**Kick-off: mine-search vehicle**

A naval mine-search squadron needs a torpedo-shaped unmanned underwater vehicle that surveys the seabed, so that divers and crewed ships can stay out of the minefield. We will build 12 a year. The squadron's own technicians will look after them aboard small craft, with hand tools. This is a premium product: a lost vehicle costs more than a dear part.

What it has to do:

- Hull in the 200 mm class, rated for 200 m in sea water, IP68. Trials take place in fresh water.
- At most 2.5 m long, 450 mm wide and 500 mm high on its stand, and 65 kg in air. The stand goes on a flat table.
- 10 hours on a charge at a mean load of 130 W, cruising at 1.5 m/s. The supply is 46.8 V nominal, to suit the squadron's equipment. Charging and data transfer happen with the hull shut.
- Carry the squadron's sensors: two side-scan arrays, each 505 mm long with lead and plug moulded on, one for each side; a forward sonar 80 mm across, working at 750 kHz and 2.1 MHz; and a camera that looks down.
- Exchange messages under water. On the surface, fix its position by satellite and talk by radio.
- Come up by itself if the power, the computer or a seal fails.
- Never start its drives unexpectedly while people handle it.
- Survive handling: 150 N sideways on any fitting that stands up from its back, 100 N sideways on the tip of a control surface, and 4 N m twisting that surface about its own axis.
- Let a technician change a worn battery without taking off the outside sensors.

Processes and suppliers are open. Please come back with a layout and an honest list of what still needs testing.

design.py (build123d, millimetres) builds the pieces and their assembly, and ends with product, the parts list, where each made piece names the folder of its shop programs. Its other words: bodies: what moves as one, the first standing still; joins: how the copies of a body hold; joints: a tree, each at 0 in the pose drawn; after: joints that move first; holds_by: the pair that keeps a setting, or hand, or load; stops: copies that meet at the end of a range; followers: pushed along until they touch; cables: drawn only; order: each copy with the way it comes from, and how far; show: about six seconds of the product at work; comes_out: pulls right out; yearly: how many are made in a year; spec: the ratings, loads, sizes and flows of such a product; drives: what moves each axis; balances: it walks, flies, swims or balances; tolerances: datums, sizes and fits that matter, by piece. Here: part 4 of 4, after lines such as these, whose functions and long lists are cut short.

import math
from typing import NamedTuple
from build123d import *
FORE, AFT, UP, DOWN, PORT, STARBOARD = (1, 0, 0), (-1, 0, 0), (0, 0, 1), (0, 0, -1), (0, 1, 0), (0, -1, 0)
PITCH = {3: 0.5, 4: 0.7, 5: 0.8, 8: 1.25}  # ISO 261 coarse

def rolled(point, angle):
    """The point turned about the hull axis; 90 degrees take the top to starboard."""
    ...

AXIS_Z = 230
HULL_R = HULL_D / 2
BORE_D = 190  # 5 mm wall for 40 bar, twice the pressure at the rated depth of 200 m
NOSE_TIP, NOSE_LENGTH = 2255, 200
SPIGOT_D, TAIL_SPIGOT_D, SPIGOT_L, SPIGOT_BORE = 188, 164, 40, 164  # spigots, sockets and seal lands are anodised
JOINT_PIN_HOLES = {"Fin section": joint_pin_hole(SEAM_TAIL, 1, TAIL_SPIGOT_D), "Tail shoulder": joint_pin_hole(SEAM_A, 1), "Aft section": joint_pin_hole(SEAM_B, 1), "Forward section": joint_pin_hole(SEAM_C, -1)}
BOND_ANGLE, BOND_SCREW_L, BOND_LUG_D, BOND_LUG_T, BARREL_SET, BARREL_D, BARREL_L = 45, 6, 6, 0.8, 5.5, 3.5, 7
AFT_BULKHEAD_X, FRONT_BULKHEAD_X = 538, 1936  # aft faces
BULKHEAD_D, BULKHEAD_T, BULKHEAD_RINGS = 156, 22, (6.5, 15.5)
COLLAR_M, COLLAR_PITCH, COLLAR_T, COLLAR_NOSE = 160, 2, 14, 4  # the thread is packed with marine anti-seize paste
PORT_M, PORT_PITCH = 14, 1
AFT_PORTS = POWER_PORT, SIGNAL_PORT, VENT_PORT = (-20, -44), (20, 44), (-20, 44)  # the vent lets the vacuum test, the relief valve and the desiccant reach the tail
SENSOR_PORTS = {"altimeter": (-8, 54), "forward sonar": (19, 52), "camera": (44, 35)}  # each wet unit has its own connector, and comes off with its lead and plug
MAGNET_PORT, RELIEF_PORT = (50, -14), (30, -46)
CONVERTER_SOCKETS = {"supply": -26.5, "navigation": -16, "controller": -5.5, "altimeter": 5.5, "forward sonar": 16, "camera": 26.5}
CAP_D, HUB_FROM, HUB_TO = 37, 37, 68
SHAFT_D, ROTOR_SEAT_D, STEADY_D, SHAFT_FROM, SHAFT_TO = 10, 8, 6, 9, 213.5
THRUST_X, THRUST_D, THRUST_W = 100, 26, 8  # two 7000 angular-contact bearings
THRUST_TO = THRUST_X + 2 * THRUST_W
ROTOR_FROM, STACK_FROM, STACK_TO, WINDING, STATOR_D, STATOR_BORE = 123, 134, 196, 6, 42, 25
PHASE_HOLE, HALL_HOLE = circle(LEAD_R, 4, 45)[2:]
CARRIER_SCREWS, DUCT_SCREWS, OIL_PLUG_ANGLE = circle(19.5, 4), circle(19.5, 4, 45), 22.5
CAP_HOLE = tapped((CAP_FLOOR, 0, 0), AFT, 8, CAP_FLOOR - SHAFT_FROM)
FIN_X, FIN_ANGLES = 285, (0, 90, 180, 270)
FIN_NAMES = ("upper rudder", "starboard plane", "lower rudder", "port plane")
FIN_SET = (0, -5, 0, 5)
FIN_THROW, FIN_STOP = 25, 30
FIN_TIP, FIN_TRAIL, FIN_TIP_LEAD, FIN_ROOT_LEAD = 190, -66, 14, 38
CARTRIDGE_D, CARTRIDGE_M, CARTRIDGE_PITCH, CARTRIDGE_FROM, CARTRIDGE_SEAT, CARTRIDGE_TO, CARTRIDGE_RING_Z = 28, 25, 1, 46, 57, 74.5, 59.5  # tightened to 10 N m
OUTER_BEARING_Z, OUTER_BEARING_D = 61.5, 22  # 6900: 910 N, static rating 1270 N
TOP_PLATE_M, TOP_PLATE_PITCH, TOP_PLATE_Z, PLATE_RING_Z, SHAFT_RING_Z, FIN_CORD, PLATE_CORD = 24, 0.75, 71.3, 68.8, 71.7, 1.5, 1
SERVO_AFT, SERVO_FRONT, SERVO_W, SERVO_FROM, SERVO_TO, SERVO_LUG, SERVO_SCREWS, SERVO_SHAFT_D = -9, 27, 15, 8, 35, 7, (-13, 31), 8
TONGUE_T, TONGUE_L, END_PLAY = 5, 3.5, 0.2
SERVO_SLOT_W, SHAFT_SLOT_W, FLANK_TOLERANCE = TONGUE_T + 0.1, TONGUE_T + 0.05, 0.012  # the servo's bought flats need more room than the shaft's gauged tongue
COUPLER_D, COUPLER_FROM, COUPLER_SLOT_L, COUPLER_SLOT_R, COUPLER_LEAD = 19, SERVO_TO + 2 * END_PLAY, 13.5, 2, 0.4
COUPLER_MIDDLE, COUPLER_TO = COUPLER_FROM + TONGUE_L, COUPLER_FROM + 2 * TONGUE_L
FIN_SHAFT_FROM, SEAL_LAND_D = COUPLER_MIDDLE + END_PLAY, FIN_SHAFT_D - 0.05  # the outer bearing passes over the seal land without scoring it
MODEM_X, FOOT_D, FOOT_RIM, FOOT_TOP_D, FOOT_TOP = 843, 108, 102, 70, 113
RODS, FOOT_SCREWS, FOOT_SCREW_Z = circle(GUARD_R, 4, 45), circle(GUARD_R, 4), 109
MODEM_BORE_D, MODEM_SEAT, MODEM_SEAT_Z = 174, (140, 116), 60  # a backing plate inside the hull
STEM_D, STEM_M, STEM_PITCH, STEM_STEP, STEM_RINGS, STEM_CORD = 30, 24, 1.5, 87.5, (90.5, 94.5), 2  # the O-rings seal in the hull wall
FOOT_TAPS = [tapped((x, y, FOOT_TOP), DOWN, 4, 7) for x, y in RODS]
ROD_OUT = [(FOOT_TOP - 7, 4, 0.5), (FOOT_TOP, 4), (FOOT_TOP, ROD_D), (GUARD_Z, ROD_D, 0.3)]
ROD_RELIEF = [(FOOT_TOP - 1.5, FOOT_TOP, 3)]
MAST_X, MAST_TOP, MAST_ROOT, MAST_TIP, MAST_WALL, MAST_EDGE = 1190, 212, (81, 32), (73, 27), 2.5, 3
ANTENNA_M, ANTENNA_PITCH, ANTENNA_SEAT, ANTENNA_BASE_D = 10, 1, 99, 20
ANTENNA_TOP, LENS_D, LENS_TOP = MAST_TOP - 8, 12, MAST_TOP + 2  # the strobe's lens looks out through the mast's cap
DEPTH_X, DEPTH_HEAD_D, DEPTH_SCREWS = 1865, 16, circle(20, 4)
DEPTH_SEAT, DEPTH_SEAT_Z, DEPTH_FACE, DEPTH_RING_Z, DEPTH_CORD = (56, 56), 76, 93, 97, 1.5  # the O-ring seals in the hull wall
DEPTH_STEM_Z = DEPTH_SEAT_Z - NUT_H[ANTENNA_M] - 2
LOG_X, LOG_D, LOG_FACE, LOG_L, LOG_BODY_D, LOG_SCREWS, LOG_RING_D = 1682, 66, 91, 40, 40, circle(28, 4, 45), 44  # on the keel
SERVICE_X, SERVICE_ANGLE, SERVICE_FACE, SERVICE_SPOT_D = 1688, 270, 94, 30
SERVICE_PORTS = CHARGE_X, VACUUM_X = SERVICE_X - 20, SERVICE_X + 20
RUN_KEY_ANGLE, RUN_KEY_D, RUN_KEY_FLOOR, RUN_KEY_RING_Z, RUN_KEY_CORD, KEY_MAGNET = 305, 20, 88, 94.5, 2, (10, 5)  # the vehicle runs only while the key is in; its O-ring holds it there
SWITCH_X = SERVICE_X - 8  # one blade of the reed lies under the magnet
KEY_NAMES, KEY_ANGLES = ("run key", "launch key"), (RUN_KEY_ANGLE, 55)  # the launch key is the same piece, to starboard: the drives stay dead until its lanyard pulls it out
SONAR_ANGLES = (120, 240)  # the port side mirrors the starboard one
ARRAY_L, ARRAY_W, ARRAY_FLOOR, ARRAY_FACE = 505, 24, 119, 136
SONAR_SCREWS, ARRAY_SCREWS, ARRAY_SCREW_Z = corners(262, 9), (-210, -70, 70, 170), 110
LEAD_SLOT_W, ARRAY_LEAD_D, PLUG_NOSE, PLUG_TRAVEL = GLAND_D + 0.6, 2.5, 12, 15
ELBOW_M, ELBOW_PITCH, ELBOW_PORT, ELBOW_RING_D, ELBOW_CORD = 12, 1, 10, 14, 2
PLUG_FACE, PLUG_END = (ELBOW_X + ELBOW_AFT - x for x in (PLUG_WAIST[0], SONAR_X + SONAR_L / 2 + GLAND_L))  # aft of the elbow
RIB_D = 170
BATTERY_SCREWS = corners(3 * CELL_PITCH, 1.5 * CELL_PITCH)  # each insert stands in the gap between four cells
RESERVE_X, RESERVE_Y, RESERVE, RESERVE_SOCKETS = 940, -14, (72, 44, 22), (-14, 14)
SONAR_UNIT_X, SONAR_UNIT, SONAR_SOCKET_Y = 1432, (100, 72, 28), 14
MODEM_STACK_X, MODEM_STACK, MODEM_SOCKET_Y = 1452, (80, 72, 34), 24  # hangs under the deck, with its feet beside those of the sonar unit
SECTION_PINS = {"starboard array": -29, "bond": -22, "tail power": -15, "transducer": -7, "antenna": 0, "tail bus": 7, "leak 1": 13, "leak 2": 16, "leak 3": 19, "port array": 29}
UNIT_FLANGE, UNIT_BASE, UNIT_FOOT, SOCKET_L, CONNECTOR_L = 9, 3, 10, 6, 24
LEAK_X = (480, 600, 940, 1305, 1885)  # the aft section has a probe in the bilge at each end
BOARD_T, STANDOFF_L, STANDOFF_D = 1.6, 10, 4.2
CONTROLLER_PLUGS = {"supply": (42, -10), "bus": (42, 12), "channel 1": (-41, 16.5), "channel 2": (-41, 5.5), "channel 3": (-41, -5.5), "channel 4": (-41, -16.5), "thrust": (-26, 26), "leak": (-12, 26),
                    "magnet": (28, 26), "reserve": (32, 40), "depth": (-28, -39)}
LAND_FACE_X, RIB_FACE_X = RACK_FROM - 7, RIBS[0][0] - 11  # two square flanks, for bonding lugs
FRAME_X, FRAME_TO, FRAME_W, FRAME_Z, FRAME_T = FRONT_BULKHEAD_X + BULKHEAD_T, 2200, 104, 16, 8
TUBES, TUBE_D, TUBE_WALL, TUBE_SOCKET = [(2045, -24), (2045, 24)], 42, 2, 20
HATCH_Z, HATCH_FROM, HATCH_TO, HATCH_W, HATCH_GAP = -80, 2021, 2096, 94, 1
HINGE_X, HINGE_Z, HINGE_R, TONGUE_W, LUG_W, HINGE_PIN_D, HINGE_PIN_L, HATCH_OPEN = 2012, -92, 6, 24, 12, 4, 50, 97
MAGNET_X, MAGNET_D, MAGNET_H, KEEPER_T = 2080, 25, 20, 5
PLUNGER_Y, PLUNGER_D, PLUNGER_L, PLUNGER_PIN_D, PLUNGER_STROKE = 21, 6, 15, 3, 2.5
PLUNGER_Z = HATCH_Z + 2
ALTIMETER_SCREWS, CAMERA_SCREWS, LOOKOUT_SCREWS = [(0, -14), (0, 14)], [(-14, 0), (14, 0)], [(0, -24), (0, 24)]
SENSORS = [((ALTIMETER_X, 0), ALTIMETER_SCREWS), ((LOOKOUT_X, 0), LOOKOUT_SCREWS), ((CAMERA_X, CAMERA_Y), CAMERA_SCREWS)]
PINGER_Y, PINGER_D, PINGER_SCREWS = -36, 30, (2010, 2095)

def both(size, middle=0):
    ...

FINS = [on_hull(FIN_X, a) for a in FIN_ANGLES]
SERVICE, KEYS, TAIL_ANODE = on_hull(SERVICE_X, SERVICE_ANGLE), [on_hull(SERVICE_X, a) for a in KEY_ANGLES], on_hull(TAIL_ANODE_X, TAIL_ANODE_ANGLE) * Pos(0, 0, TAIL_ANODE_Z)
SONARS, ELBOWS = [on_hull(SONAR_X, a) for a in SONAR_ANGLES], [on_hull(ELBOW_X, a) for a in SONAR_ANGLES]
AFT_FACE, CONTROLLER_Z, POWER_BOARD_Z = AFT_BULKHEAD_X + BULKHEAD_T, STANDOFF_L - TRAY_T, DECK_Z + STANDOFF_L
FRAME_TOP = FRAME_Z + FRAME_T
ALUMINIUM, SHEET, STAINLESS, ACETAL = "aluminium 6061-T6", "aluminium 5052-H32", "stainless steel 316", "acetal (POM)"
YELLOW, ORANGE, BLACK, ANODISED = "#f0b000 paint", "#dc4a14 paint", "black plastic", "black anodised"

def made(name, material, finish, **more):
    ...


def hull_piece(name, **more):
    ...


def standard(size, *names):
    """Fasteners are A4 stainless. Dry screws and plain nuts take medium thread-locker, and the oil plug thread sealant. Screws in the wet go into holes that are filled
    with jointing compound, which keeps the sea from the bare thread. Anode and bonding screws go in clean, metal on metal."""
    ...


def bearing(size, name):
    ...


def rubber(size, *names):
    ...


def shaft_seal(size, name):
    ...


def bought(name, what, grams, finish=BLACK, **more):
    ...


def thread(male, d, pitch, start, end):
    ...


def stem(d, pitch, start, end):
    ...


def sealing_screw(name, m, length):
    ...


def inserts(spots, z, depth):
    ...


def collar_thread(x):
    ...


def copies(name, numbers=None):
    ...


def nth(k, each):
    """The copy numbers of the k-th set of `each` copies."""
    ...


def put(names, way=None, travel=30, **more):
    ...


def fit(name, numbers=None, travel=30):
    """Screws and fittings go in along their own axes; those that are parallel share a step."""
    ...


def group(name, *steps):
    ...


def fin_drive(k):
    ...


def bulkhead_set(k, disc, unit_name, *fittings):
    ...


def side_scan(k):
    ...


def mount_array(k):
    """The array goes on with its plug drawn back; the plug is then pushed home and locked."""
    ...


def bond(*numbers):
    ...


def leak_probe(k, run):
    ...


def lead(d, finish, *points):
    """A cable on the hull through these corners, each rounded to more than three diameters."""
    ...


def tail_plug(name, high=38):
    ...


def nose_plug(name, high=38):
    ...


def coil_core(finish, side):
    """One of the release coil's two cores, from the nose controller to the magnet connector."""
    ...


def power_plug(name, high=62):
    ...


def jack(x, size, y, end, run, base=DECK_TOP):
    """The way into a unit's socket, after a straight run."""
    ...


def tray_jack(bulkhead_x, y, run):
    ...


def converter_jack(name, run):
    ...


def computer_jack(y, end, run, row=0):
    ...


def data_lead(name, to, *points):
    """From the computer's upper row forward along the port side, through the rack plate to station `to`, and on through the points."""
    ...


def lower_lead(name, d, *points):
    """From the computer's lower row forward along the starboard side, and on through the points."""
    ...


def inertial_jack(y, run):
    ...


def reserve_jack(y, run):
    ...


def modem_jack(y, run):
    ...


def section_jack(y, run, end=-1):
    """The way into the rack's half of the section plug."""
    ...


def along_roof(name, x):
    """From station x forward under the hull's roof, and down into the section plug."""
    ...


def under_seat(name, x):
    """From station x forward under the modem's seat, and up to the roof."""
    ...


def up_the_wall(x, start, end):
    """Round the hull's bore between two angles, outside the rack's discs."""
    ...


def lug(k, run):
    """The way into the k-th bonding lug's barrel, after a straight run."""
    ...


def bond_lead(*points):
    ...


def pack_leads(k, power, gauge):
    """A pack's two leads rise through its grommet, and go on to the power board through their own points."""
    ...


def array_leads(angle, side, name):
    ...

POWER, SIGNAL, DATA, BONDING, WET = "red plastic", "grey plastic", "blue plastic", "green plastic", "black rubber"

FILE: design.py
DATA_LANES = {"forward sonar": (42, 60), "camera": (47, 60), "altimeter": (42, 54), "navigation": (47, 54), "shore": (52, 54)}
LOWER_LANES, BOND_LANE = {"antenna": (-53.5, 35), "tail bus": (-49, 35), "modem": (-51, 29)}, (-57, 54)
CHARGE_STEM = (CHARGE_X, SERVICE_FACE - BULKHEAD_T, 0)
LANE_Y, ROOF_Z, KEEL, CONNECTOR_AFT, CONNECTOR_NOSE = 50, 76, 5 - BORE_D / 2, AFT_FACE + CONNECTOR_L, FRAME_X + CONNECTOR_L
FIN_TURNS = [f"{piece}-{{}}" for piece in ("Fin", "Fin screw", "Fin shaft", "Fin pin", "Outer bearing cone", "Inner bearing cone", "Shim", "Circlip", "Coupler", "Servo output")]
FOUR, TWO = range(1, 5), (1, 2)
SERVO = "digital servo 15 mm, 5 V 1.2 A at stall, steel spur gears 400:1, 1.3 N m, magnetic position sensor, 8 mm output shaft with two flats"
MOTOR = "frameless brushless motor 42x62, 48 V 300 W, 1.1 N m rated, 2.2 N m peak, 2500 rpm"
THRUST_BEARING = "angular-contact ball bearing 7000 10x26x8"
ANTENNA = "potted GNSS and radio antenna with strobe, M10x1 stem and face O-ring"
PLUNGER = f"spring plunger {PLUNGER_D}x{PLUNGER_L}, 316 stainless, 12 N pressed in, {PLUNGER_STROKE} mm of stroke left"
ARRAY_PLUG = "wet-mate plug, 4 poles, keyed, with locking sleeve M12x1 and stainless ferrule, moulded on to the array's lead"
WET_CONNECTOR = "wet-mate bulkhead connector M14x1, 12 A, keyed, with face O-ring and plug"
PORT_THREAD = stem(PORT_M, PORT_PITCH, 0, -BULKHEAD_T)

product = {
    "name": "Mine-search autonomous underwater vehicle",
    "yearly": 12,
    "balances": True,
    "pieces": {
        **hull_piece("Forward section", threads=[collar_thread(FRONT_BULKHEAD_X)]), **hull_piece("Middle section"), **hull_piece("Aft section"),
        **hull_piece("Tail shoulder", threads=[collar_thread(AFT_BULKHEAD_X)]), **hull_piece("Tail cone"),
        **hull_piece("Fin section", threads=[thread(False, CARTRIDGE_M, CARTRIDGE_PITCH, *(rolled((FIN_X, 0, z), a) for z in (CARTRIDGE_SEAT, CARTRIDGE_FROM + 2))) for a in FIN_ANGLES]),
        **made("Nose shell", "PA12", YELLOW), **made("Sonar window", "rubber", "#f0b000 plastic"), **made("Service cover", "PA12", YELLOW), **made("Hatch", "PA12", YELLOW), **made("Nose frame", "PA12", "grey plastic"),
        **made("Run key", "PA12", "red paint"), **made("Keeper", "stainless steel 430", "dark grey paint"), **made("Ballast tube", ALUMINIUM, "aluminium"),
        **made("Ballast shot", STAINLESS, "stainless steel"),
        **made("Aft bulkhead", ALUMINIUM, "aluminium"), **made("Front bulkhead", ALUMINIUM, "aluminium"), **made("Bulkhead tray", SHEET, "aluminium"),
        **made("Locking collar", ALUMINIUM, "aluminium", threads=[thread(True, COLLAR_M, COLLAR_PITCH, (COLLAR_NOSE, 0, 0), (COLLAR_T, 0, 0))]),
        **made("Fin", "PA12", ORANGE), **made("Fin shaft", STAINLESS, "stainless steel"), **made("Coupler", ALUMINIUM, "aluminium"),
        **made("Cartridge", ALUMINIUM, YELLOW, threads=[*stem(CARTRIDGE_M, CARTRIDGE_PITCH, CARTRIDGE_FROM, CARTRIDGE_SEAT - 2), thread(False, TOP_PLATE_M, TOP_PLATE_PITCH, (0, 0, TOP_PLATE_Z), (0, 0, CARTRIDGE_TO))]),
        **made("Top plate", ACETAL, "#f0b000 plastic", threads=stem(TOP_PLATE_M, TOP_PLATE_PITCH, TOP_PLATE_Z, CARTRIDGE_TO)), **made("Servo bracket", SHEET, "aluminium"),
        **made("Motor housing", ALUMINIUM, ANODISED), **made("Seal carrier", ALUMINIUM, ANODISED), **made("End bell", ALUMINIUM, "aluminium"),
        **made("Propeller shaft", STAINLESS, "stainless steel", threads=[thread(True, 8, PITCH[8], (SHAFT_FROM, 0, 0), (HUB_FROM, 0, 0)), thread(True, SHAFT_D, 0.75, (THRUST_TO + 1, 0, 0), (ROTOR_FROM, 0, 0))]),
        **made("Duct", "PA12", BLACK), **made("Propeller", "PA12", BLACK), **made("Hub cap", ACETAL, BLACK, threads=[thread(False, 8, PITCH[8], CAP_HOLE.at, (CAP_HOLE.at[0] - CAP_HOLE.tap_depth, 0, 0))]),
        **made("Modem seat", ALUMINIUM, "aluminium"), **made("Depth sensor seat", ALUMINIUM, "aluminium"), **made("Inertial seat", ALUMINIUM, "aluminium"),
        **made("Modem foot", ALUMINIUM, ANODISED, threads=inserts(RODS, FOOT_TOP, -FOOT_TAPS[0].tap_depth)),
        **made("Guard rod", STAINLESS, "stainless steel", threads=stem(4, PITCH[4], ROD_OUT[0][0], ROD_RELIEF[0][0])), **made("Guard ring", STAINLESS, "stainless steel"),
        **made("Mast", "PA12", "#d6d2c8 paint"), **made("Array carrier", ALUMINIUM, "aluminium"), **made("Sonar elbow", ALUMINIUM, "aluminium"),
        **made("Rack plate", ALUMINIUM, "aluminium"), **made("Rack disc", ACETAL, "white plastic"), **made("Battery disc", ACETAL, "white plastic"),
        **made("Upper rail", ALUMINIUM, "aluminium"), **made("Lower rail", ALUMINIUM, "aluminium"),
        **made("Deck", SHEET, "aluminium"), **made("Trim weight", "stainless steel 304", "stainless steel"),
        **made("Controller board", "FR4", "green plastic"), **made("Power board", "FR4", "green plastic"),
        **made("Cradle plate", "acrylic", "clear"), **made("Cradle base", "acrylic", "clear"),
        **sealing_screw("Modem seat screw", 4, 20), **sealing_screw("Depth seat screw", 3, 12),
        **standard("ISO10642 M5x12", "Ring screw", "Tail joint screw"), **standard("ISO10642 M3x12", "Carrier screw"), **standard("ISO10642 M3x8", "Guard screw"),
        **standard("ISO4762 M3x6", "Board screw", "Deck unit screw", "Bonding screw"), **standard("ISO4762 M3x8", "Bracket screw", "Inertial unit screw", "Log screw", "Tray unit screw"),
        **standard("ISO4762 M3x10", "Elbow screw", "Servo screw"), **standard("ISO4762 M3x12", "Duct screw"), **standard("ISO4762 M3x16", "Cone screw"), **standard("ISO4762 M3x20", "Fin screw"),
        **standard("ISO4762 M4x8", "Keeper screw"), **standard("ISO4762 M4x10", "Tray screw"), **standard("ISO4762 M4x12", "Rack plate screw"),
        **standard("ISO4762 M4x16", "Anode screw", "Short foot screw", "Mast screw", "Array screw", "Rail end screw", "Frame screw", "Magnet screw", "Sensor screw", "Pinger screw", "Cover screw"),
        **standard("ISO4762 M4x20", "Bell screw", "Long foot screw"), **standard("ISO4762 M4x25", "Array carrier screw"),
        **standard("ISO7380 M4x10", "Deck screw"), **standard("ISO7380 M4x16", "Battery screw", "Trim screw"), **standard("ISO7380 M4x20", "Rail screw"),
        **standard("ISO4026 M3x4", "Oil plug"), **standard("ISO4026 M3x10", "Cap lock screw"),
        **standard("STANDOFF M3x10", "Standoff"), **standard("CLINCH M3", "Clinch nut"), **standard("DIN6799 8", "Circlip"), **standard("DIN6799 6", "Rotor clip"),
        **standard("ISO2338 3x8", "Bulkhead dowel", "Inertial unit dowel"), **standard("ISO2338 4x10", "Joint pin"), **standard("ISO2338 4x24", "Drive pin", "Fin pin"), **standard("ISO2338 4x50", "Hinge pin"),
        **standard("ISO4035 M10x0.75", "Bearing nut"), **standard("ISO7040 M8", "Propeller nut"), **standard("ISO10511 M3", "Servo nut"), **standard("ISO7089 M8", "Propeller washer"),
        **standard("ISO4035 M24x1.5", "Stem nut"), **standard("ISO4035 M10x1", "Depth sensor nut"), **standard("ISO7089 M10", "Seal washer"),
        **standard("large washer 4.3x12x1", "Keeper washer"), **standard("shim washer 9x12x0.3", "Shim"), **standard("shim washer 10x14x1", "Bearing spacer"),
        **bearing("BEARING 6900", "Outer bearing"), **bearing("deep-groove ball bearing 699 9x20x6", "Inner bearing"), **bearing("BEARING 686", "Steady bearing"),
        **bought("Thrust bearing race", THRUST_BEARING, 14, "steel"), **bought("Thrust bearing cone", THRUST_BEARING, 6, "steel"),
        **rubber("ORING 180x3.5", "Hull O-ring"), **rubber("ORING 156x3.5", "Tail O-ring"), **rubber("ORING 150x3.5", "Bulkhead O-ring"), **rubber("ORING 80x2.5", "Cone O-ring"),
        **rubber("ORING 44x2.5", "Log O-ring"), **rubber("ORING 47x2.5", "Motor O-ring"), **rubber("ORING 26.5x2", "Stem O-ring"), **rubber("ORING 23.5x1.5", "Carrier O-ring"),
        **rubber("ORING 25.5x1.5", "Cartridge O-ring"), **rubber("ORING 14x2", "Elbow O-ring"), **rubber("ORING 8x2", "Keeper cushion"), **rubber("ORING 13.5x1.5", "Depth sensor O-ring"),
        **rubber("ORING 20x1", "Top plate O-ring"), **rubber("ORING 10x1.5", "Fin shaft O-ring"), **rubber("ORING 16.5x2", "Key O-ring"),
        **shaft_seal("10x18x5", "Fin shaft seal"), **shaft_seal("10x20x5", "Outer shaft seal"), **shaft_seal("10x18x5", "Inner shaft seal"),
        **rubber("grommet 13x18x3", "Grommet"), **rubber("cable bush 5x7x9", "Lead bush"),
        **bought("Joint tape", "self-adhesive PVC tape 23 mm", 3, "#efc868 plastic", material="PVC", flexible=True),
        **bought("Servo", SERVO, 38), **bought("Servo output", SERVO, 3, "steel"),
        **bought("Motor stator", MOTOR, 450, "copper"), **bought("Motor rotor", MOTOR, 210, "steel"),
        **bought("Hall sensor ring", "Hall sensor ring encoder, 3 channels, 5 V", 4, "green plastic"),
        **bought("Motor driver", "brushless motor driver 48 V, 10 A rated, 20 A peak", 210, ANODISED),
        **bought("Sensor converter", "isolated DC-DC converter 48 V to 12 V 60 W", 200, ANODISED),
        **bought("Battery", "lithium-ion battery pack 13S3P 18650, 46.8 V 10.5 Ah 490 Wh, with BMS protection, thermistors and a charge gauge on isolated RS-485", 2250, "blue plastic",
                 threads=inserts(BATTERY_SCREWS, 0, 8)),
        **bought("Emergency battery", "emergency battery pack 7.2 V 3 Ah with BMS protection and thermistor", 160, "blue plastic"),
        **bought("Computer", "embedded computer 48 V 12 W with GNSS receiver, radio, Ethernet switch, serial ports and solid-state storage", 380, ANODISED),
        **bought("Sonar electronics", "two-channel side-scan sonar transceiver 900 kHz, 48 V 8 W", 300, "aluminium"),
        **bought("Modem stack", "acoustic modem stack, signal processor and power amplifier, 48 V 2 W listening", 320, "aluminium"),
        **bought("Modem transducer", "potted acoustic modem transducer 20 to 30 kHz", 380, threads=stem(STEM_M, STEM_PITCH, MODEM_SEAT_Z, STEM_STEP - 3)),
        **bought("Antenna", ANTENNA, 50, "white plastic", threads=stem(ANTENNA_M, ANTENNA_PITCH, RIB_D / 2, ANTENNA_SEAT)), **bought("Strobe lens", ANTENNA, 1, "clear"),
        **bought("Depth sensor", "digital pressure sensor 30 bar, 24-bit, 0.2 mbar steps, I2C, 5 V, M10x1", 22, "stainless steel", threads=stem(ANTENNA_M, ANTENNA_PITCH, DEPTH_STEM_Z, DEPTH_FACE - 2)),
        **bought("Doppler log", "Doppler velocity log 1 MHz, RS-232, 12 V 4 W", 170),
        **bought("Inertial unit", "inertial navigation unit with compass, RS-422, 12 V 1 W", 120, "red paint"),
        **bought("Side-scan array", "potted side-scan sonar array 900 kHz, 505 mm", 430, threads=inserts([(x, 0) for x in ARRAY_SCREWS], ARRAY_FLOOR, 9)),
        **bought("Array plug", ARRAY_PLUG, 45, "black rubber", threads=[thread(False, ELBOW_M, ELBOW_PITCH, (0, 0, PLUG_FACE), (0, 0, PLUG_FACE + PLUG_NOSE + 1))]),
        **bought("Array gland", ARRAY_PLUG, 9, "stainless steel"),
        **bought("Array connector", "wet-mate socket M12x1, 4 poles, keyed, with face O-ring", 32, "black rubber",
                 threads=[*stem(ELBOW_M, ELBOW_PITCH, 0, -7), *stem(ELBOW_M, ELBOW_PITCH, PLUG_FACE, PLUG_FACE + PLUG_NOSE)]),

        **bought("Bulkhead connector", WET_CONNECTOR, 50, threads=PORT_THREAD),
        **bought("Section plug", "D-sub 24W7 plug and socket with 20 A and coaxial contacts, screw locks and mounting bracket", 60, "steel"),
        **bought("Charge connector", "wet-mate charge and Ethernet connector M14x1, 12 A, with face O-ring and blanking cap", 50, threads=PORT_THREAD),
        **bought("Vacuum port", "vacuum port M14x1 with check valve and O-ring cap", 22, "red paint", threads=PORT_THREAD),
        **bought("Relief valve", "pressure relief valve M14x1, 8 mm seat, opens outward at 0.7 bar, with face O-ring", 35, "stainless steel", threads=PORT_THREAD),
        **bought("Tail vent", "bulkhead breather M14x1 with float check and face O-ring: passes air, stops water", 12, "white plastic", threads=PORT_THREAD),
        **bought("Anode", "zinc disc anode 24x10", 31, "zinc", material="zinc"), **bought("Bonding lug", "tinned copper ring terminal M3, bent upright", 0.6, "steel", material="copper"),
        **bought("Leak probe", "leak sensor probe, self-adhesive", 2, "green plastic"), **bought("Desiccant", "silica gel pack, self-adhesive", 60, "white plastic"),
        **bought("Magnetic switch", "potted reed switch with changeover contact, 175 V 0.25 A, self-adhesive", 3), **bought("Key magnet", "MAGNET 10x5", 3, "steel"),
        **bought("Kick-off plunger", PLUNGER, 2, "stainless steel"), **bought("Plunger pin", PLUNGER, 0.5, "stainless steel"),
        **bought("Holding magnet", "potted subsea permanent holding magnet 25x20 with stainless poles, 80 N, with release coil 7.2 V 3 W", 65, "steel",
                 threads=inserts([(0, 0)], MAGNET_H, -10)),
        **bought("Altimeter", "acoustic altimeter 500 kHz, RS-232, 12 V 1 W", 260, threads=inserts(ALTIMETER_SCREWS, FRAME_Z, -10)),
        **bought("Camera", "low-light underwater camera with LED ring, Ethernet, 12 V 15 W", 170, ANODISED, threads=inserts(CAMERA_SCREWS, FRAME_Z, -10)),
        **bought("Forward sonar", "forward-looking sonar and acoustic camera, 750 kHz to search and 2.1 MHz to identify, Ethernet, 12 V 10 W", 480, threads=inserts(LOOKOUT_SCREWS, FRAME_Z, -10)),
        **bought("Pinger", "locator beacon 37.5 kHz with its own cell", 190, "aluminium", threads=inserts([(x, 0) for x in PINGER_SCREWS], 0, 10)),
    },
    "bodies": {
        "hull": ["Forward section-1"],
        **{name: [piece.format(k) for piece in FIN_TURNS] for k, name in enumerate(FIN_NAMES, 1)},
        "propeller": ["Propeller-1", "Propeller shaft-1", "Motor rotor-1", "Rotor clip-1", *copies("Thrust bearing cone"), "Steady bearing cone-1", "Bearing spacer-1", "Bearing nut-1", "Drive pin-1", "Propeller washer-1",
                      "Propeller nut-1", "Hub cap-1", "Cap lock screw-1"],
        "hatch": ["Hatch-1", "Keeper cushion-1", "Keeper-1", "Keeper washer-1", "Keeper screw-1"],
        "plunger pin": ["Plunger pin-1"],
        **{name: [f"{piece}-{k}" for piece in ("Run key", "Key magnet", "Key O-ring")] for k, name in enumerate(KEY_NAMES, 1)},
        **{f"ballast {k}": [f"Ballast shot-{k}"] for k in TWO},
    },
    "joins": [
        ["Motor stator-1", "Motor housing-1", "glue"], ["Hall sensor ring-1", "Motor stator-1", "glue"],
        *([bush, piece, "press"] for bush, piece in zip(copies("Lead bush"), ("End bell-1", "End bell-1", *copies("Sonar elbow")))),
        ["Drive pin-1", "Propeller shaft-1", "press"], ["Steady bearing cone-1", "Propeller shaft-1", "press"], ["Outer shaft seal-1", "Seal carrier-1", "press"], ["Inner shaft seal-1", "Seal carrier-1", "press"],
        *([f"{a}-{k}", f"{b}-{k}", "press"] for k in FOUR
          for a, b in (("Fin pin", "Fin shaft"), ("Outer bearing cone", "Fin shaft"), ("Outer bearing race", "Cartridge"), ("Inner bearing race", "Cartridge"), ("Fin shaft seal", "Cartridge"))),
        ["Inertial seat-1", "Forward section-1", "glue"], ["Bulkhead dowel-1", "Tail shoulder-1", "press"], ["Bulkhead dowel-2", "Forward section-1", "press"], *([pin, "Inertial seat-1", "press"] for pin in copies("Inertial unit dowel")),
        *([pin, f"{section}-1", "press"] for pin, section in zip(copies("Joint pin"), (*JOINT_PIN_HOLES, "Forward section"))),
        *([f"Standoff-{n}", sheet, "press"] for k, sheet in enumerate(("Bulkhead tray-1", "Bulkhead tray-2", "Deck-1"), 1) for n in nth(k, 4)),
        *([f"Clinch nut-{n}", f"Bulkhead tray-{k}", "press"] for k in TWO for n in nth(k, 4)),
        ["Sonar window-1", "Nose shell-1", "glue"],
        *([probe, section, "glue"] for probe, section in zip(copies("Leak probe"), ("Tail shoulder-1", "Aft section-1", "Aft section-1", "Middle section-1", "Forward section-1"))),
        *([switch, "Forward section-1", "glue"] for switch in copies("Magnetic switch")), *([f"Key magnet-{k}", f"Run key-{k}", "glue"] for k in TWO), ["Desiccant-1", "Deck-1", "glue"], ["Joint tape-1", "Tail shoulder-1", "glue"],
        ["Hinge pin-1", "Nose shell-1", "glue"], ["Kick-off plunger-1", "Nose frame-1", "glue"], *([tube, "Nose frame-1", "glue"] for tube in copies("Ballast tube")),
        *([f"Cradle plate-{k}", f"Cradle base-{k}", "glue"] for k in TWO), ["Tail shoulder-1", "Cradle plate-1", "rests"], ["Forward section-1", "Cradle plate-2", "rests"],
    ],
    "joints": [
        *({"name": name, "type": "hinge", "on": "hull", "moves": name, "at": list((at * Pos(0, 0, OUTER_BEARING_Z)).position), "axis": list(Plane(at).z_dir), "range": [-FIN_THROW - turn, FIN_THROW - turn]}
          for name, at, turn in zip(FIN_NAMES, FINS, FIN_SET)),
        {"name": "propeller", "type": "hinge", "on": "hull", "moves": "propeller", "at": [THRUST_X + THRUST_W, 0, AXIS_Z], "axis": FORE},
        {"name": "ballast hatch", "type": "hinge", "on": "hull", "moves": "hatch", "at": [HINGE_X, 0, AXIS_Z + HINGE_Z], "axis": PORT, "range": [0, HATCH_OPEN], "holds_by": ["Holding magnet-1", "Keeper-1"]},
        {"name": "kick-off", "type": "slide", "on": "hull", "moves": "plunger pin", "at": [MAGNET_X, PLUNGER_Y, AXIS_Z + PLUNGER_Z], "axis": DOWN, "range": [0, PLUNGER_STROKE],
         "after": {"ballast hatch": HATCH_OPEN}},
        *({"name": name, "type": "slide", "on": "hull", "moves": name, "at": list((at * Pos(0, 0, RUN_KEY_RING_Z)).position), "axis": list(Plane(at).z_dir),
           "range": [0, HULL_R + 2 - RUN_KEY_FLOOR], "comes_out": True, "holds_by": [f"Key O-ring-{k}", "Forward section-1"]} for k, (name, at) in enumerate(zip(KEY_NAMES, KEYS), 1)),
        # The slugs only stand on the hatch and fall out of their tubes
        *({"name": f"ballast drop {k}", "type": "slide", "on": "hull", "moves": f"ballast {k}", "at": [x, y, AXIS_Z + HATCH_Z], "axis": DOWN, "range": [0, FRAME_Z - HATCH_Z], "comes_out": True,
           "after": {"ballast hatch": HATCH_OPEN}} for k, (x, y) in enumerate(TUBES, 1)),
    ],
    "stops": [{"joint": "ballast hatch", "at": 0, "between": ["Keeper-1", "Holding magnet-1"]}, {"joint": "ballast hatch", "at": HATCH_OPEN, "between": ["Hatch-1", "Nose shell-1"]},
              *({"joint": name, "at": 0, "between": [f"Run key-{k}", "Forward section-1"]} for k, name in enumerate(KEY_NAMES, 1))],
    "followers": [{"joint": "kick-off", "between": ["Plunger pin-1", "Hatch-1"], "toward": 1}, *({"joint": f"ballast drop {k}", "between": [f"Ballast shot-{k}", "Hatch-1"], "toward": 1} for k in TWO)],
    "drives": [
        *({"joint": name, "by": [f"Servo-{k}", f"Servo output-{k}"], "rated": 0.6, "peak": 1.3, "speed": 150, "brake": False} for k, name in enumerate(FIN_NAMES, 1)),
        {"joint": "propeller", "by": ["Motor stator-1", "Motor rotor-1"], "rated": 1.1, "peak": 2.2, "speed": 2500 * 6, "brake": False},
    ],
    # Battery pool: three packs of 46.8 V, each behind its protector and a 15 A fuse on the power board. The charge connector feeds it with up to 10 A through a fuse and an ideal diode,
    #   with the run key in or out; its pins are dead when no charger is on them.
    # Battery state: each pack's gauge lead > power board > stop lead > computer. That RS-485 line carries each pack's charge, current, cell temperatures and trips, and the pool's voltage.
    # Switched bus: 46.8 V, 12 A peak, behind an 80 V MOSFET switch with a 20 ms soft start, which opens in 1 ms. It is on only with the run key in or a charger connected.
    # Drive bus: behind two more such switches in series. The run key's reed enables the first in hardware: with the key out or lost, thruster and servos are dead.
    #   The launch key's reed, on the contact that closes when that key is pulled, enables the second through a latch. The latch sets only if it has seen the launch key in
    #   since the run key went in, and clears once the run key has been out for 0.1 s. The launch key's lanyard is left out.
    #   The leak line and the computer's stop line open all three switches.
    # Tail (drive bus, 10 A fuse): power board > section plug > aft bulkhead power connector > motor driver > phase lead > stator; Hall ring > motor driver; tail controller > thrust lead > motor driver.
    # Servo rail: 5 V 5 A from the tail controller's converter, fed from the same connector; channels 1 to 4 > the four servos, 4.8 A with all of them stalled.
    # Nose (3 A fuse): power board > sensor converter, 12 V 5 A > forward sonar, camera, altimeter, inertial unit with Doppler log, and nose controller, which reads the depth sensor by I2C in steps of 2 mm.
    #   The nose controller is the tail's board again; its four channels and its thrust socket are spare, as are the tail's depth, reserve and magnet sockets.
    # Ballast release: emergency battery, 7.2 V 0.4 A > nose controller > magnet connector > release coil. The controller arms it below 1 m and disarms it at the surface.
    #   While it is armed, the coil fires when the controller's heartbeat stops: on command, or on a leak, a lost run key, a blackout or a hang. Afloat and ashore the run key comes out and the ballast stays.
    # Rack (5 A fuse): power board > computer, which feeds sonar electronics and modem stack by their data cables, and charges the emergency battery; that keeps its radio and strobe alive.
    # Data, each on its own socket of the computer: Ethernet to forward sonar, camera and charge connector; RS-232 to the altimeter;
    #   RS-422 to the inertial unit, which reads the Doppler log; RS-485 to both controllers.
    # Section plug: tail power and bus, modem transducer, antenna, both arrays, three leak probes and the bonding lead; their leads are clipped to the hull and slide over the rack with it.
    # Leak probes: one on each controller, and the three of the aft and middle sections in parallel on the power board. No axis has a brake, and no cable crosses a joint that moves.
    # Bonding lead, joined to no supply: end bell > fin section with its anode > tail shoulder > aft section > middle section > section plug > forward section > front bulkhead with its anodes.
    # Leads that cross a section joint are 150 mm longer than drawn, so that they can be plugged before it closes; their coils and all cable clips are left out
    "cables": [
        lead(5, POWER, (STACK_TO + WINDING, *PHASE_HOLE), (232, *PHASE_HOLE), (258, -16, -16), (340, -16, -16), *tray_jack(AFT_BULKHEAD_X, -13, 35)),
        lead(3, SIGNAL, (STACK_TO + WINDING + BOARD_T, *HALL_HOLE), (232, *HALL_HOLE), (258, 16, -16), (340, 16, -16), *tray_jack(AFT_BULKHEAD_X, 13, 35)),
        *(lead(2.5, SIGNAL, rolled((FIN_X + SERVO_FRONT, 0, 15), a), rolled((335, 0, 15), a), (380, CONTROLLER_PLUGS[f"channel {k}"][1], 38), *tail_plug(f"channel {k}")) for k, a in zip((2, 4, 3, 1), FIN_ANGLES)),
        lead(5, POWER, (AFT_BULKHEAD_X, *POWER_PORT), (500, *POWER_PORT), (460, -26, -52), (378, -26, -52), *tray_jack(AFT_BULKHEAD_X, -26, 29)),
        lead(2.5, SIGNAL, *tail_plug("thrust")[::-1], (385, 26, 38), *tray_jack(AFT_BULKHEAD_X, 26, 22)),
        lead(3, SIGNAL, (AFT_BULKHEAD_X, *SIGNAL_PORT), (526, *SIGNAL_PORT), *tail_plug("bus", 42)),
        lead(3, POWER, (AFT_BULKHEAD_X, *POWER_PORT), (520, *POWER_PORT), (518, -64, -20), (514, -64, 38), *tail_plug("supply")),
        lead(2, SIGNAL, (LEAK_X[0], 0, KEEL), (LEAK_X[0], 0, -75), (LEAK_X[0], 62, -40), (460, 62, 38), *tail_plug("leak")),
        # from the hull to the section plug
        *(lead(d, finish, (CONNECTOR_AFT, *port), (625, *port), *under_seat(name, 720)) for name, d, finish, port in (("tail power", 5, POWER, POWER_PORT), ("tail bus", 3.5, SIGNAL, SIGNAL_PORT))),
        lead(4, SIGNAL, (MODEM_X, 0, MODEM_SEAT_Z), (MODEM_X, 0, 45), (866, SECTION_PINS["transducer"], 45), *under_seat("transducer", 895)),
        lead(2.4, SIGNAL, (MAST_X, 0, RIB_D / 2), *along_roof("antenna", MAST_X)),
        lead(2, SIGNAL, *up_the_wall(LEAK_X[1], -176, -25), *under_seat("leak 1", 680)),
        *(lead(2, SIGNAL, *up_the_wall(x, -176, -25), *along_roof(name, x + 18)) for name, x in (("leak 2", LEAK_X[2]), ("leak 3", LEAK_X[3]))),
        *(cable for angle, side, name in zip(SONAR_ANGLES, (-1, 1), ("starboard array", "port array")) for cable in array_leads(angle, side, name)),
        # bonding
        bond_lead(*lug(1, 16)[::-1], (258, -16, 16), (328, -16, 16), *lug(2, 17)),
        bond_lead(*lug(2, 40)[::-1], *lug(3, 50)),
        bond_lead(*lug(4, 30)[::-1], *lug(5, 30)),
        bond_lead(*lug(5, 12)[::-1], (729, -60, 46), (770, *BOND_LANE), (1030, *BOND_LANE), *lug(6, 30)),
        bond_lead(*lug(6, 12)[::-1], *along_roof("bond", RIB_FACE_X - BARREL_L - 12)),
        bond_lead(*section_jack(SECTION_PINS["bond"], 25, 1)[::-1], (1700, -42, 58), *lug(7, 30)),
        bond_lead(*lug(7, 12)[::-1], *lug(8, 22)),
        # on the rack
        *pack_leads(1, [(975, 44, 50), (1150, 44, 50), (1190, 40, 67), (1215, 35, 67)], [(985, 20, 67), (1225, 2, 67), (1295, 2, 58), (1322, -31, 58)]),
        *pack_leads(2, [(1190, 24, 66), (1236, 24, 66)], [(1175, 10, 60), (1298, 6, 58), (1326, -23.5, 58)]),
        *pack_leads(3, [(1320, 35, 62)], [(1363, -16, 50)]),
        lead(5, POWER, *power_plug("tail", 58)[::-1], (1275, -LANE_Y, 52), (1470, -LANE_Y, 52), *section_jack(-21, 16)),
        lower_lead("tail bus", 3.5, *section_jack(-27, 12)),
        lower_lead("antenna", 2.4, *section_jack(-32, 9)),
        lower_lead("modem", 3.5, (1513, -MODEM_SOCKET_Y, 29), *modem_jack(-MODEM_SOCKET_Y, 15)),
        lead(4, SIGNAL, *section_jack(0, 22)[::-1], *modem_jack(0, 29)),
        lead(2, SIGNAL, *section_jack(28, 12)[::-1], (1500, 42, 36), (1385, 42, 36), (1360, 44, 47), *power_plug("leak", 47)),
        lead(4, POWER, *power_plug("rack", 67)[::-1], (1205, -28, 62), *computer_jack(-28, 1, 30)),
        lead(3, SIGNAL, *computer_jack(10, 1, 44)[::-1], (1215, 10, 54), (1295, 14, 52), *power_plug("stop", 54)),
        lead(4, SIGNAL, *computer_jack(-10, 1, 62)[::-1], (1232, -10, 66), (1290, -10, 66), (1356, SONAR_SOCKET_Y, 66), *jack(SONAR_UNIT_X, SONAR_UNIT, SONAR_SOCKET_Y, -1, 20)),
        *(lead(2, finish, *reserve_jack(RESERVE_SOCKETS[0] + y, 9)[::-1], *computer_jack(y - 28, -1, 9)) for y, finish in ((-1.5, POWER), (1.5, BLACK))),
        # from the rack into the forward section
        lead(2.5, POWER, *reserve_jack(RESERVE_SOCKETS[1], 14)[::-1], (1014, 54.3, 28), (1604, 54.3, 28), (1625, 60, 28), (1780, 60, 28), (1830, 48, 22), *nose_plug("reserve", 22)),
        lead(4, POWER, *power_plug("nose", 60)[::-1], (1360, -LANE_Y, 42), (1660, -LANE_Y, 42), *converter_jack("supply", 40)),
        lead(5, POWER, CHARGE_STEM, (CHARGE_X, 48, 0), (1625, LANE_Y, 33), (1540, LANE_Y, 33), (1495, 20, 58), (1385, -8, 58), *power_plug("charge", 58)),
        data_lead("shore", 1630, (CHARGE_X, 52, 0), CHARGE_STEM),
        lead(2, SIGNAL, *(rolled((SWITCH_X - s, 0, SPIGOT_BORE / 2 - 3), RUN_KEY_ANGLE) for s in (16, 30)), (1620, 54.5, 38), (1330, 54.5, 38), (1314, 54.5, 47), *power_plug("switch", 47)),
        lead(2, SIGNAL, *(rolled((SWITCH_X - s, 0, SPIGOT_BORE / 2 - 3), KEY_ANGLES[1]) for s in (16, 30)), (1620, -54.5, 47), (1318, -54.5, 47), *power_plug("launch", 44)),
        lead(3.5, SIGNAL, *computer_jack(28, 1, 40)[::-1], (1205, LANE_Y, 42), (1605, LANE_Y, 42), (1640, 21, 44), (1800, 21, 44), *nose_plug("bus", 44)),
        data_lead("navigation", 1690, (1726, 14, -10), *inertial_jack(14, 18)),
        *(data_lead(name, 1850, (1915, *port), (FRONT_BULKHEAD_X, *port)) for name, port in SENSOR_PORTS.items()),
        # in the forward section and the nose
        lead(3, SIGNAL, (LOG_X, 0, LOG_L - LOG_FACE), (LOG_X, 0, -36), (1716, 0, -36), *inertial_jack(0, 24)),
        lead(3, POWER, *inertial_jack(-14, 18)[::-1], *converter_jack("navigation", 75)),
        lead(2.5, SIGNAL, (DEPTH_X, 0, DEPTH_STEM_Z), (DEPTH_X, 0, 46), *nose_plug("depth")),
        lead(2, SIGNAL, (LEAK_X[4], 0, KEEL), (LEAK_X[4], 0, -78), (LEAK_X[4], 62, -45), (1860, 62, 32), *nose_plug("leak", 32)),
        lead(3, POWER, *converter_jack("controller", 24)[::-1], (1781, -10, 34), *nose_plug("supply", 34)),
        *(lead(3, POWER, *converter_jack(name, 19)[::-1], (1786, CONVERTER_SOCKETS[name], 49), (1890, port[0], min(port[1], 49)), (1915, *port), (FRONT_BULKHEAD_X, *port)) for name, port in SENSOR_PORTS.items()),
        coil_core(POWER, -1), coil_core(BLACK, 1),
        *(lead(4, WET, (CONNECTOR_NOSE, *port), (2040, *port), (x, y, high), (x, y, FRAME_TOP + 2)) for ((x, y), spots), port, high in zip(SENSORS, SENSOR_PORTS.values(), (46, 54, 44))),
        lead(3, WET, (CONNECTOR_NOSE, *MAGNET_PORT), (2060, *MAGNET_PORT), (2096, 40, -20), (2096, 18, HATCH_Z + 12), (MAGNET_X + 8.3, 9.3, HATCH_Z + 12)),
    ],
    "order": [
        *(step for k in FOUR for step in fin_drive(k)),
        group("propeller shaft", put("Propeller shaft-1"), *(put(f"Thrust bearing race-{k}, Thrust bearing cone-{k}", FORE, 120) for k in TWO), put("Bearing spacer-1", FORE, 110), put("Bearing nut-1", FORE, 110)),
        group("seal carrier", put("Seal carrier-1"), put("Inner shaft seal-1", AFT), put("Seal washer-1", AFT), put("Outer shaft seal-1", AFT), put("Carrier O-ring-1", FORE)),
        group("motor", put("Motor housing-1"), put("@propeller shaft", AFT, 130), put("Motor stator-1, Motor rotor-1", FORE, 100), put("Hall sensor ring-1", FORE),
              put("Rotor clip-1", path=[[0, 0, -11], [30, 0, 0]]), put("Steady bearing race-1, Steady bearing cone-1", FORE), put("@seal carrier", AFT, 100), *fit("Carrier screw"),
              put("Oil plug-1", rolled(UP, OIL_PLUG_ANGLE)), put("Drive pin-1", UP)),  # the pin is pressed in over an anvil that backs the shaft
        group("tail cone", put("Tail cone-1"), put("Motor O-ring-1", AFT), put("Motor O-ring-2", FORE, 100), put("Cone O-ring-1", FORE), put("Cone O-ring-2", FORE), put("@motor", FORE, 240),
              put("End bell-1", FORE, 40), *fit("Bell screw", travel=50), *fit("Lead bush", TWO), *bond(1)),
        group("fin section", put("Fin section-1"), *(step for k in FOUR for step in (put(f"@servo {k}", FORE, 130), *fit("Bracket screw", nth(k, 2), 130))),
              *(put(f"@cartridge {k}", Plane(at).z_dir, 60) for k, at in enumerate(FINS, 1)), *fit("Anode", [3]), *fit("Anode screw", [3]), *bond(2), *fit("Joint pin", [1]),
              put("@tail cone", AFT, 40), *fit("Cone screw", travel=60), put("Tail O-ring-1", FORE), put("Tail O-ring-2", FORE)),
        *bulkhead_set(1, "Aft bulkhead-1", "Motor driver-1", *fit("Bulkhead connector", TWO), put("Tail vent-1", FORE)),
        *bulkhead_set(2, "Front bulkhead-1", "Sensor converter-1", *fit("Bulkhead connector", range(3, 7)), put("Relief valve-1", FORE), *fit("Anode", TWO), *fit("Anode screw", TWO), *bond(8)),
        group("tail", put("Tail shoulder-1"), leak_probe(1, -180), put("Bulkhead dowel-1", FORE, 50), put("@bulkhead 1", FORE, 190), put("Locking collar-1", FORE), *bond(3, 4),
              put("@fin section", AFT, 60), *fit("Tail joint screw"), *fit("Joint pin", [2]), put("Hull O-ring-1", FORE), put("Hull O-ring-2", FORE)),
        group("transducer", put("Modem transducer-1"), put("Stem O-ring-2", DOWN, 45), put("Stem O-ring-1", DOWN, 45)),
        group("aft section", put("Aft section-1"), leak_probe(2, -100), leak_probe(3, 100), *bond(5),
              put("Modem seat-1", path=[[0, 0, -15], [-400, 0, 0]]), *fit("Modem seat screw"), put("Modem foot-1", UP), *fit("Short foot screw"), *fit("Long foot screw"),
              put("@transducer", UP, 60), put("Stem nut-1", path=[[0, 0, -30], [220, 0, 0]]), *fit("Guard rod"), put("Guard ring-1", UP), *fit("Guard screw"),
              *fit("Joint pin", [3]), put("Hull O-ring-3", FORE), put("Hull O-ring-4", FORE)),
        *(step for k in TWO for step in side_scan(k)),
        group("middle section", put("Middle section-1"), leak_probe(4, -360), *bond(6), put("Antenna-1, Strobe lens-1", UP),
              put("Mast-1", UP, 125), *fit("Mast screw"), *(step for k, at in enumerate(ELBOWS, 1) for step in (put(f"@elbow {k}", Plane(at).z_dir), *fit("Elbow screw", nth(k, 5))))),
        # These sections and the arrays stay together: joint C and the section plug alone lay the whole rack bare, with its fuses, packs and trim.
        group("after body", put("@middle section"), put("@aft section", AFT, 60), *fit("Ring screw", nth(2, 12)), put("@tail", AFT, 70), *fit("Ring screw", nth(1, 12)),
              put("Joint tape-1", in_place="wound"), *(step for k in TWO for step in mount_array(k))),
        group("inertial unit", put("Inertial seat-1"), *fit("Inertial unit dowel"), put("Inertial unit-1", UP), *fit("Inertial unit screw")),
        group("log", put("Doppler log-1"), put("Log O-ring-1", UP, 50)),
        group("depth sensor", put("Depth sensor-1"), put("Depth sensor O-ring-1", UP)),
        group("forward section", put("Forward section-1"), leak_probe(5, -310), *bond(7), put("Depth sensor seat-1", path=[[0, 0, -25], [-310, 0, 0]]), *fit("Depth seat screw"), put("@depth sensor", UP),
              put("Depth sensor nut-1", path=[[0, 0, -20], [170, 0, 0]]), *(put(f"Magnetic switch-{k}", path=[list(rolled((0, 0, -20), a)), [-120, 0, 0]]) for k, a in enumerate(KEY_ANGLES, 1)),
              put("Charge connector-1, Vacuum port-1", PORT), *fit("Joint pin", (4, 5)),
              put("@inertial unit", path=[[0, 0, 25], [-220, 0, 0]]), put("@log", DOWN, 60), *fit("Log screw"), put("Bulkhead dowel-2", FORE, 80), put("@bulkhead 2", FORE, 220),
              put("Locking collar-2", FORE, 60), put("Hull O-ring-5", AFT), put("Hull O-ring-6", AFT)),
        group("deck", put("Deck-1"), put(copies("Standoff", nth(3, 4)), DOWN), *fit("Grommet"), put("Emergency battery-1, Section plug-1, Computer-1, Sonar electronics-1", UP), put("Modem stack-1", DOWN),
              *fit("Deck unit screw"), put("Power board-1", UP), *fit("Board screw", nth(3, 4)), put("Desiccant-1", UP)),
        group("rack", put("Lower rail-1"), put(copies("Rack disc") + copies("Battery disc"), UP), put("Lower rail-2", DOWN), put("Upper rail-1", STARBOARD), put("Upper rail-2", PORT), *fit("Rail screw"),
              put("Rack plate-1", FORE), *fit("Rail end screw"), put("@deck", UP, 70), *fit("Deck screw"), put(copies("Battery"), PORT, 140), *fit("Battery screw"),
              put(copies("Trim weight"), DOWN), *fit("Trim screw")),
        group("nose gear", put("Nose frame-1"), put("Holding magnet-1", DOWN), put("Magnet screw-1", UP, 100), put("Kick-off plunger-1, Plunger pin-1", DOWN)),
        group("hatch", put("Hatch-1"), put("Keeper cushion-1", UP), put("Keeper-1", UP), put("Keeper washer-1", DOWN), put("Keeper screw-1", DOWN)),
        group("nose shell", put("Nose shell-1"), put("Sonar window-1", FORE)),
        *(group(name, put(f"Run key-{k}"), put(f"Key magnet-{k}", rolled(DOWN, a)), put(f"Key O-ring-{k}", rolled(DOWN, a))) for k, (name, a) in enumerate(zip(KEY_NAMES, KEY_ANGLES), 1)),
        group("vehicle", put("@forward section"), put("@rack", AFT), *(put(copies("Rack plate screw", nth(k, 2)), path=[[-30, 0, 0], [0, 0, z]]) for k, z in ((1, 60), (2, -60))),
              put("@after body", AFT, 920), *fit("Ring screw", nth(3, 12)),
              put("@nose gear", FORE, 60), *fit("Frame screw"), put("Pinger-1", UP), *fit("Pinger screw"), put(copies("Ballast tube"), DOWN),
              put("Altimeter-1, Forward sonar-1, Camera-1", DOWN), *fit("Sensor screw"), put("@nose shell", FORE, 250), *fit("Ring screw", nth(4, 12)),
              put(copies("Ballast shot"), DOWN, 120), put("@hatch", DOWN), put("Hinge pin-1", PORT, 80),
              put("Service cover-1", PORT), *fit("Cover screw"), *(put(f"@{name}", rolled(UP, a)) for name, a in zip(KEY_NAMES, KEY_ANGLES)),
              put("Duct-1", AFT, 90), *fit("Duct screw"), put("Propeller-1", AFT, 70), put("Propeller washer-1", AFT), put("Propeller nut-1", AFT), put("Hub cap-1", AFT),
              put("Cap lock screw-1", DOWN), *fit("Fin", travel=50), *fit("Fin screw", travel=90)),
        put(copies("Cradle base")), put(copies("Cradle plate"), UP), put("@vehicle", UP, 200),
    ],
    "show": [
        {"move": {"propeller": 720}, "seconds": 1, "steady": True},
        {"move": {"propeller": 1620, "starboard plane": -20, "port plane": 20}, "seconds": 1, "steady": True},
        {"move": {"propeller": 2520, "starboard plane": 5, "port plane": -5, "upper rudder": 25, "lower rudder": -25}, "seconds": 1, "steady": True},
        {"move": {"propeller": 3870, "upper rudder": -25, "lower rudder": 25}, "seconds": 1.5, "steady": True},
        {"move": {"propeller": 4770, "upper rudder": 0, "lower rudder": 0, "starboard plane": 30, "port plane": -30}, "seconds": 1, "steady": True},
        {"move": {"propeller": 5400, "starboard plane": 0, "port plane": 0}, "seconds": 0.8, "steady": True},
    ],
    # Rated depth 200 m, or 20 bar: the depth sensor reads to 30 bar, and hull and shaft seals bear 40.
    "tolerances": {
        "Coupler": {"features": [{"at": at, "place": FLANK_TOLERANCE} for side in (-1, 1)
                                 for at in ([0, side * SERVO_SLOT_W / 2, COUPLER_FROM + TONGUE_L / 2], [side * SHAFT_SLOT_W / 2, 0, COUPLER_MIDDLE + TONGUE_L / 2])]},
        "Fin shaft": {"features": [{"at": [x, 0, FIN_SHAFT_FROM + TONGUE_L / 2], "place": FLANK_TOLERANCE} for x in both(TONGUE_T)]},
    },
    "spec": {"size": [NOSE_TIP, 2 * FIN_TIP, AXIS_Z + LENS_TOP], "grams": 60300, "volts": 46.8, "watts": 130, "run_hours": 10, "ip": 68,
             # a hand on the modem's guard, on the mast, on a fin's tip and on its trailing edge; thrust at full power and the motor's peak torque
             "loads": [{"on": "Guard ring-1", "newtons": 150, "way": PORT}, {"on": "Mast-1", "newtons": 150, "way": PORT, "at": [MAST_X, 0, AXIS_Z + MAST_TOP]},
                       {"on": "Fin-1", "newtons": 100, "way": PORT, "at": [FIN_X, 0, AXIS_Z + FIN_TIP]}, {"joint": FIN_NAMES[0], "newton_metres": 4},
                       {"on": "Propeller-1", "newtons": 120, "way": FORE}, {"joint": "propeller", "newton_metres": 2.2}]},
}
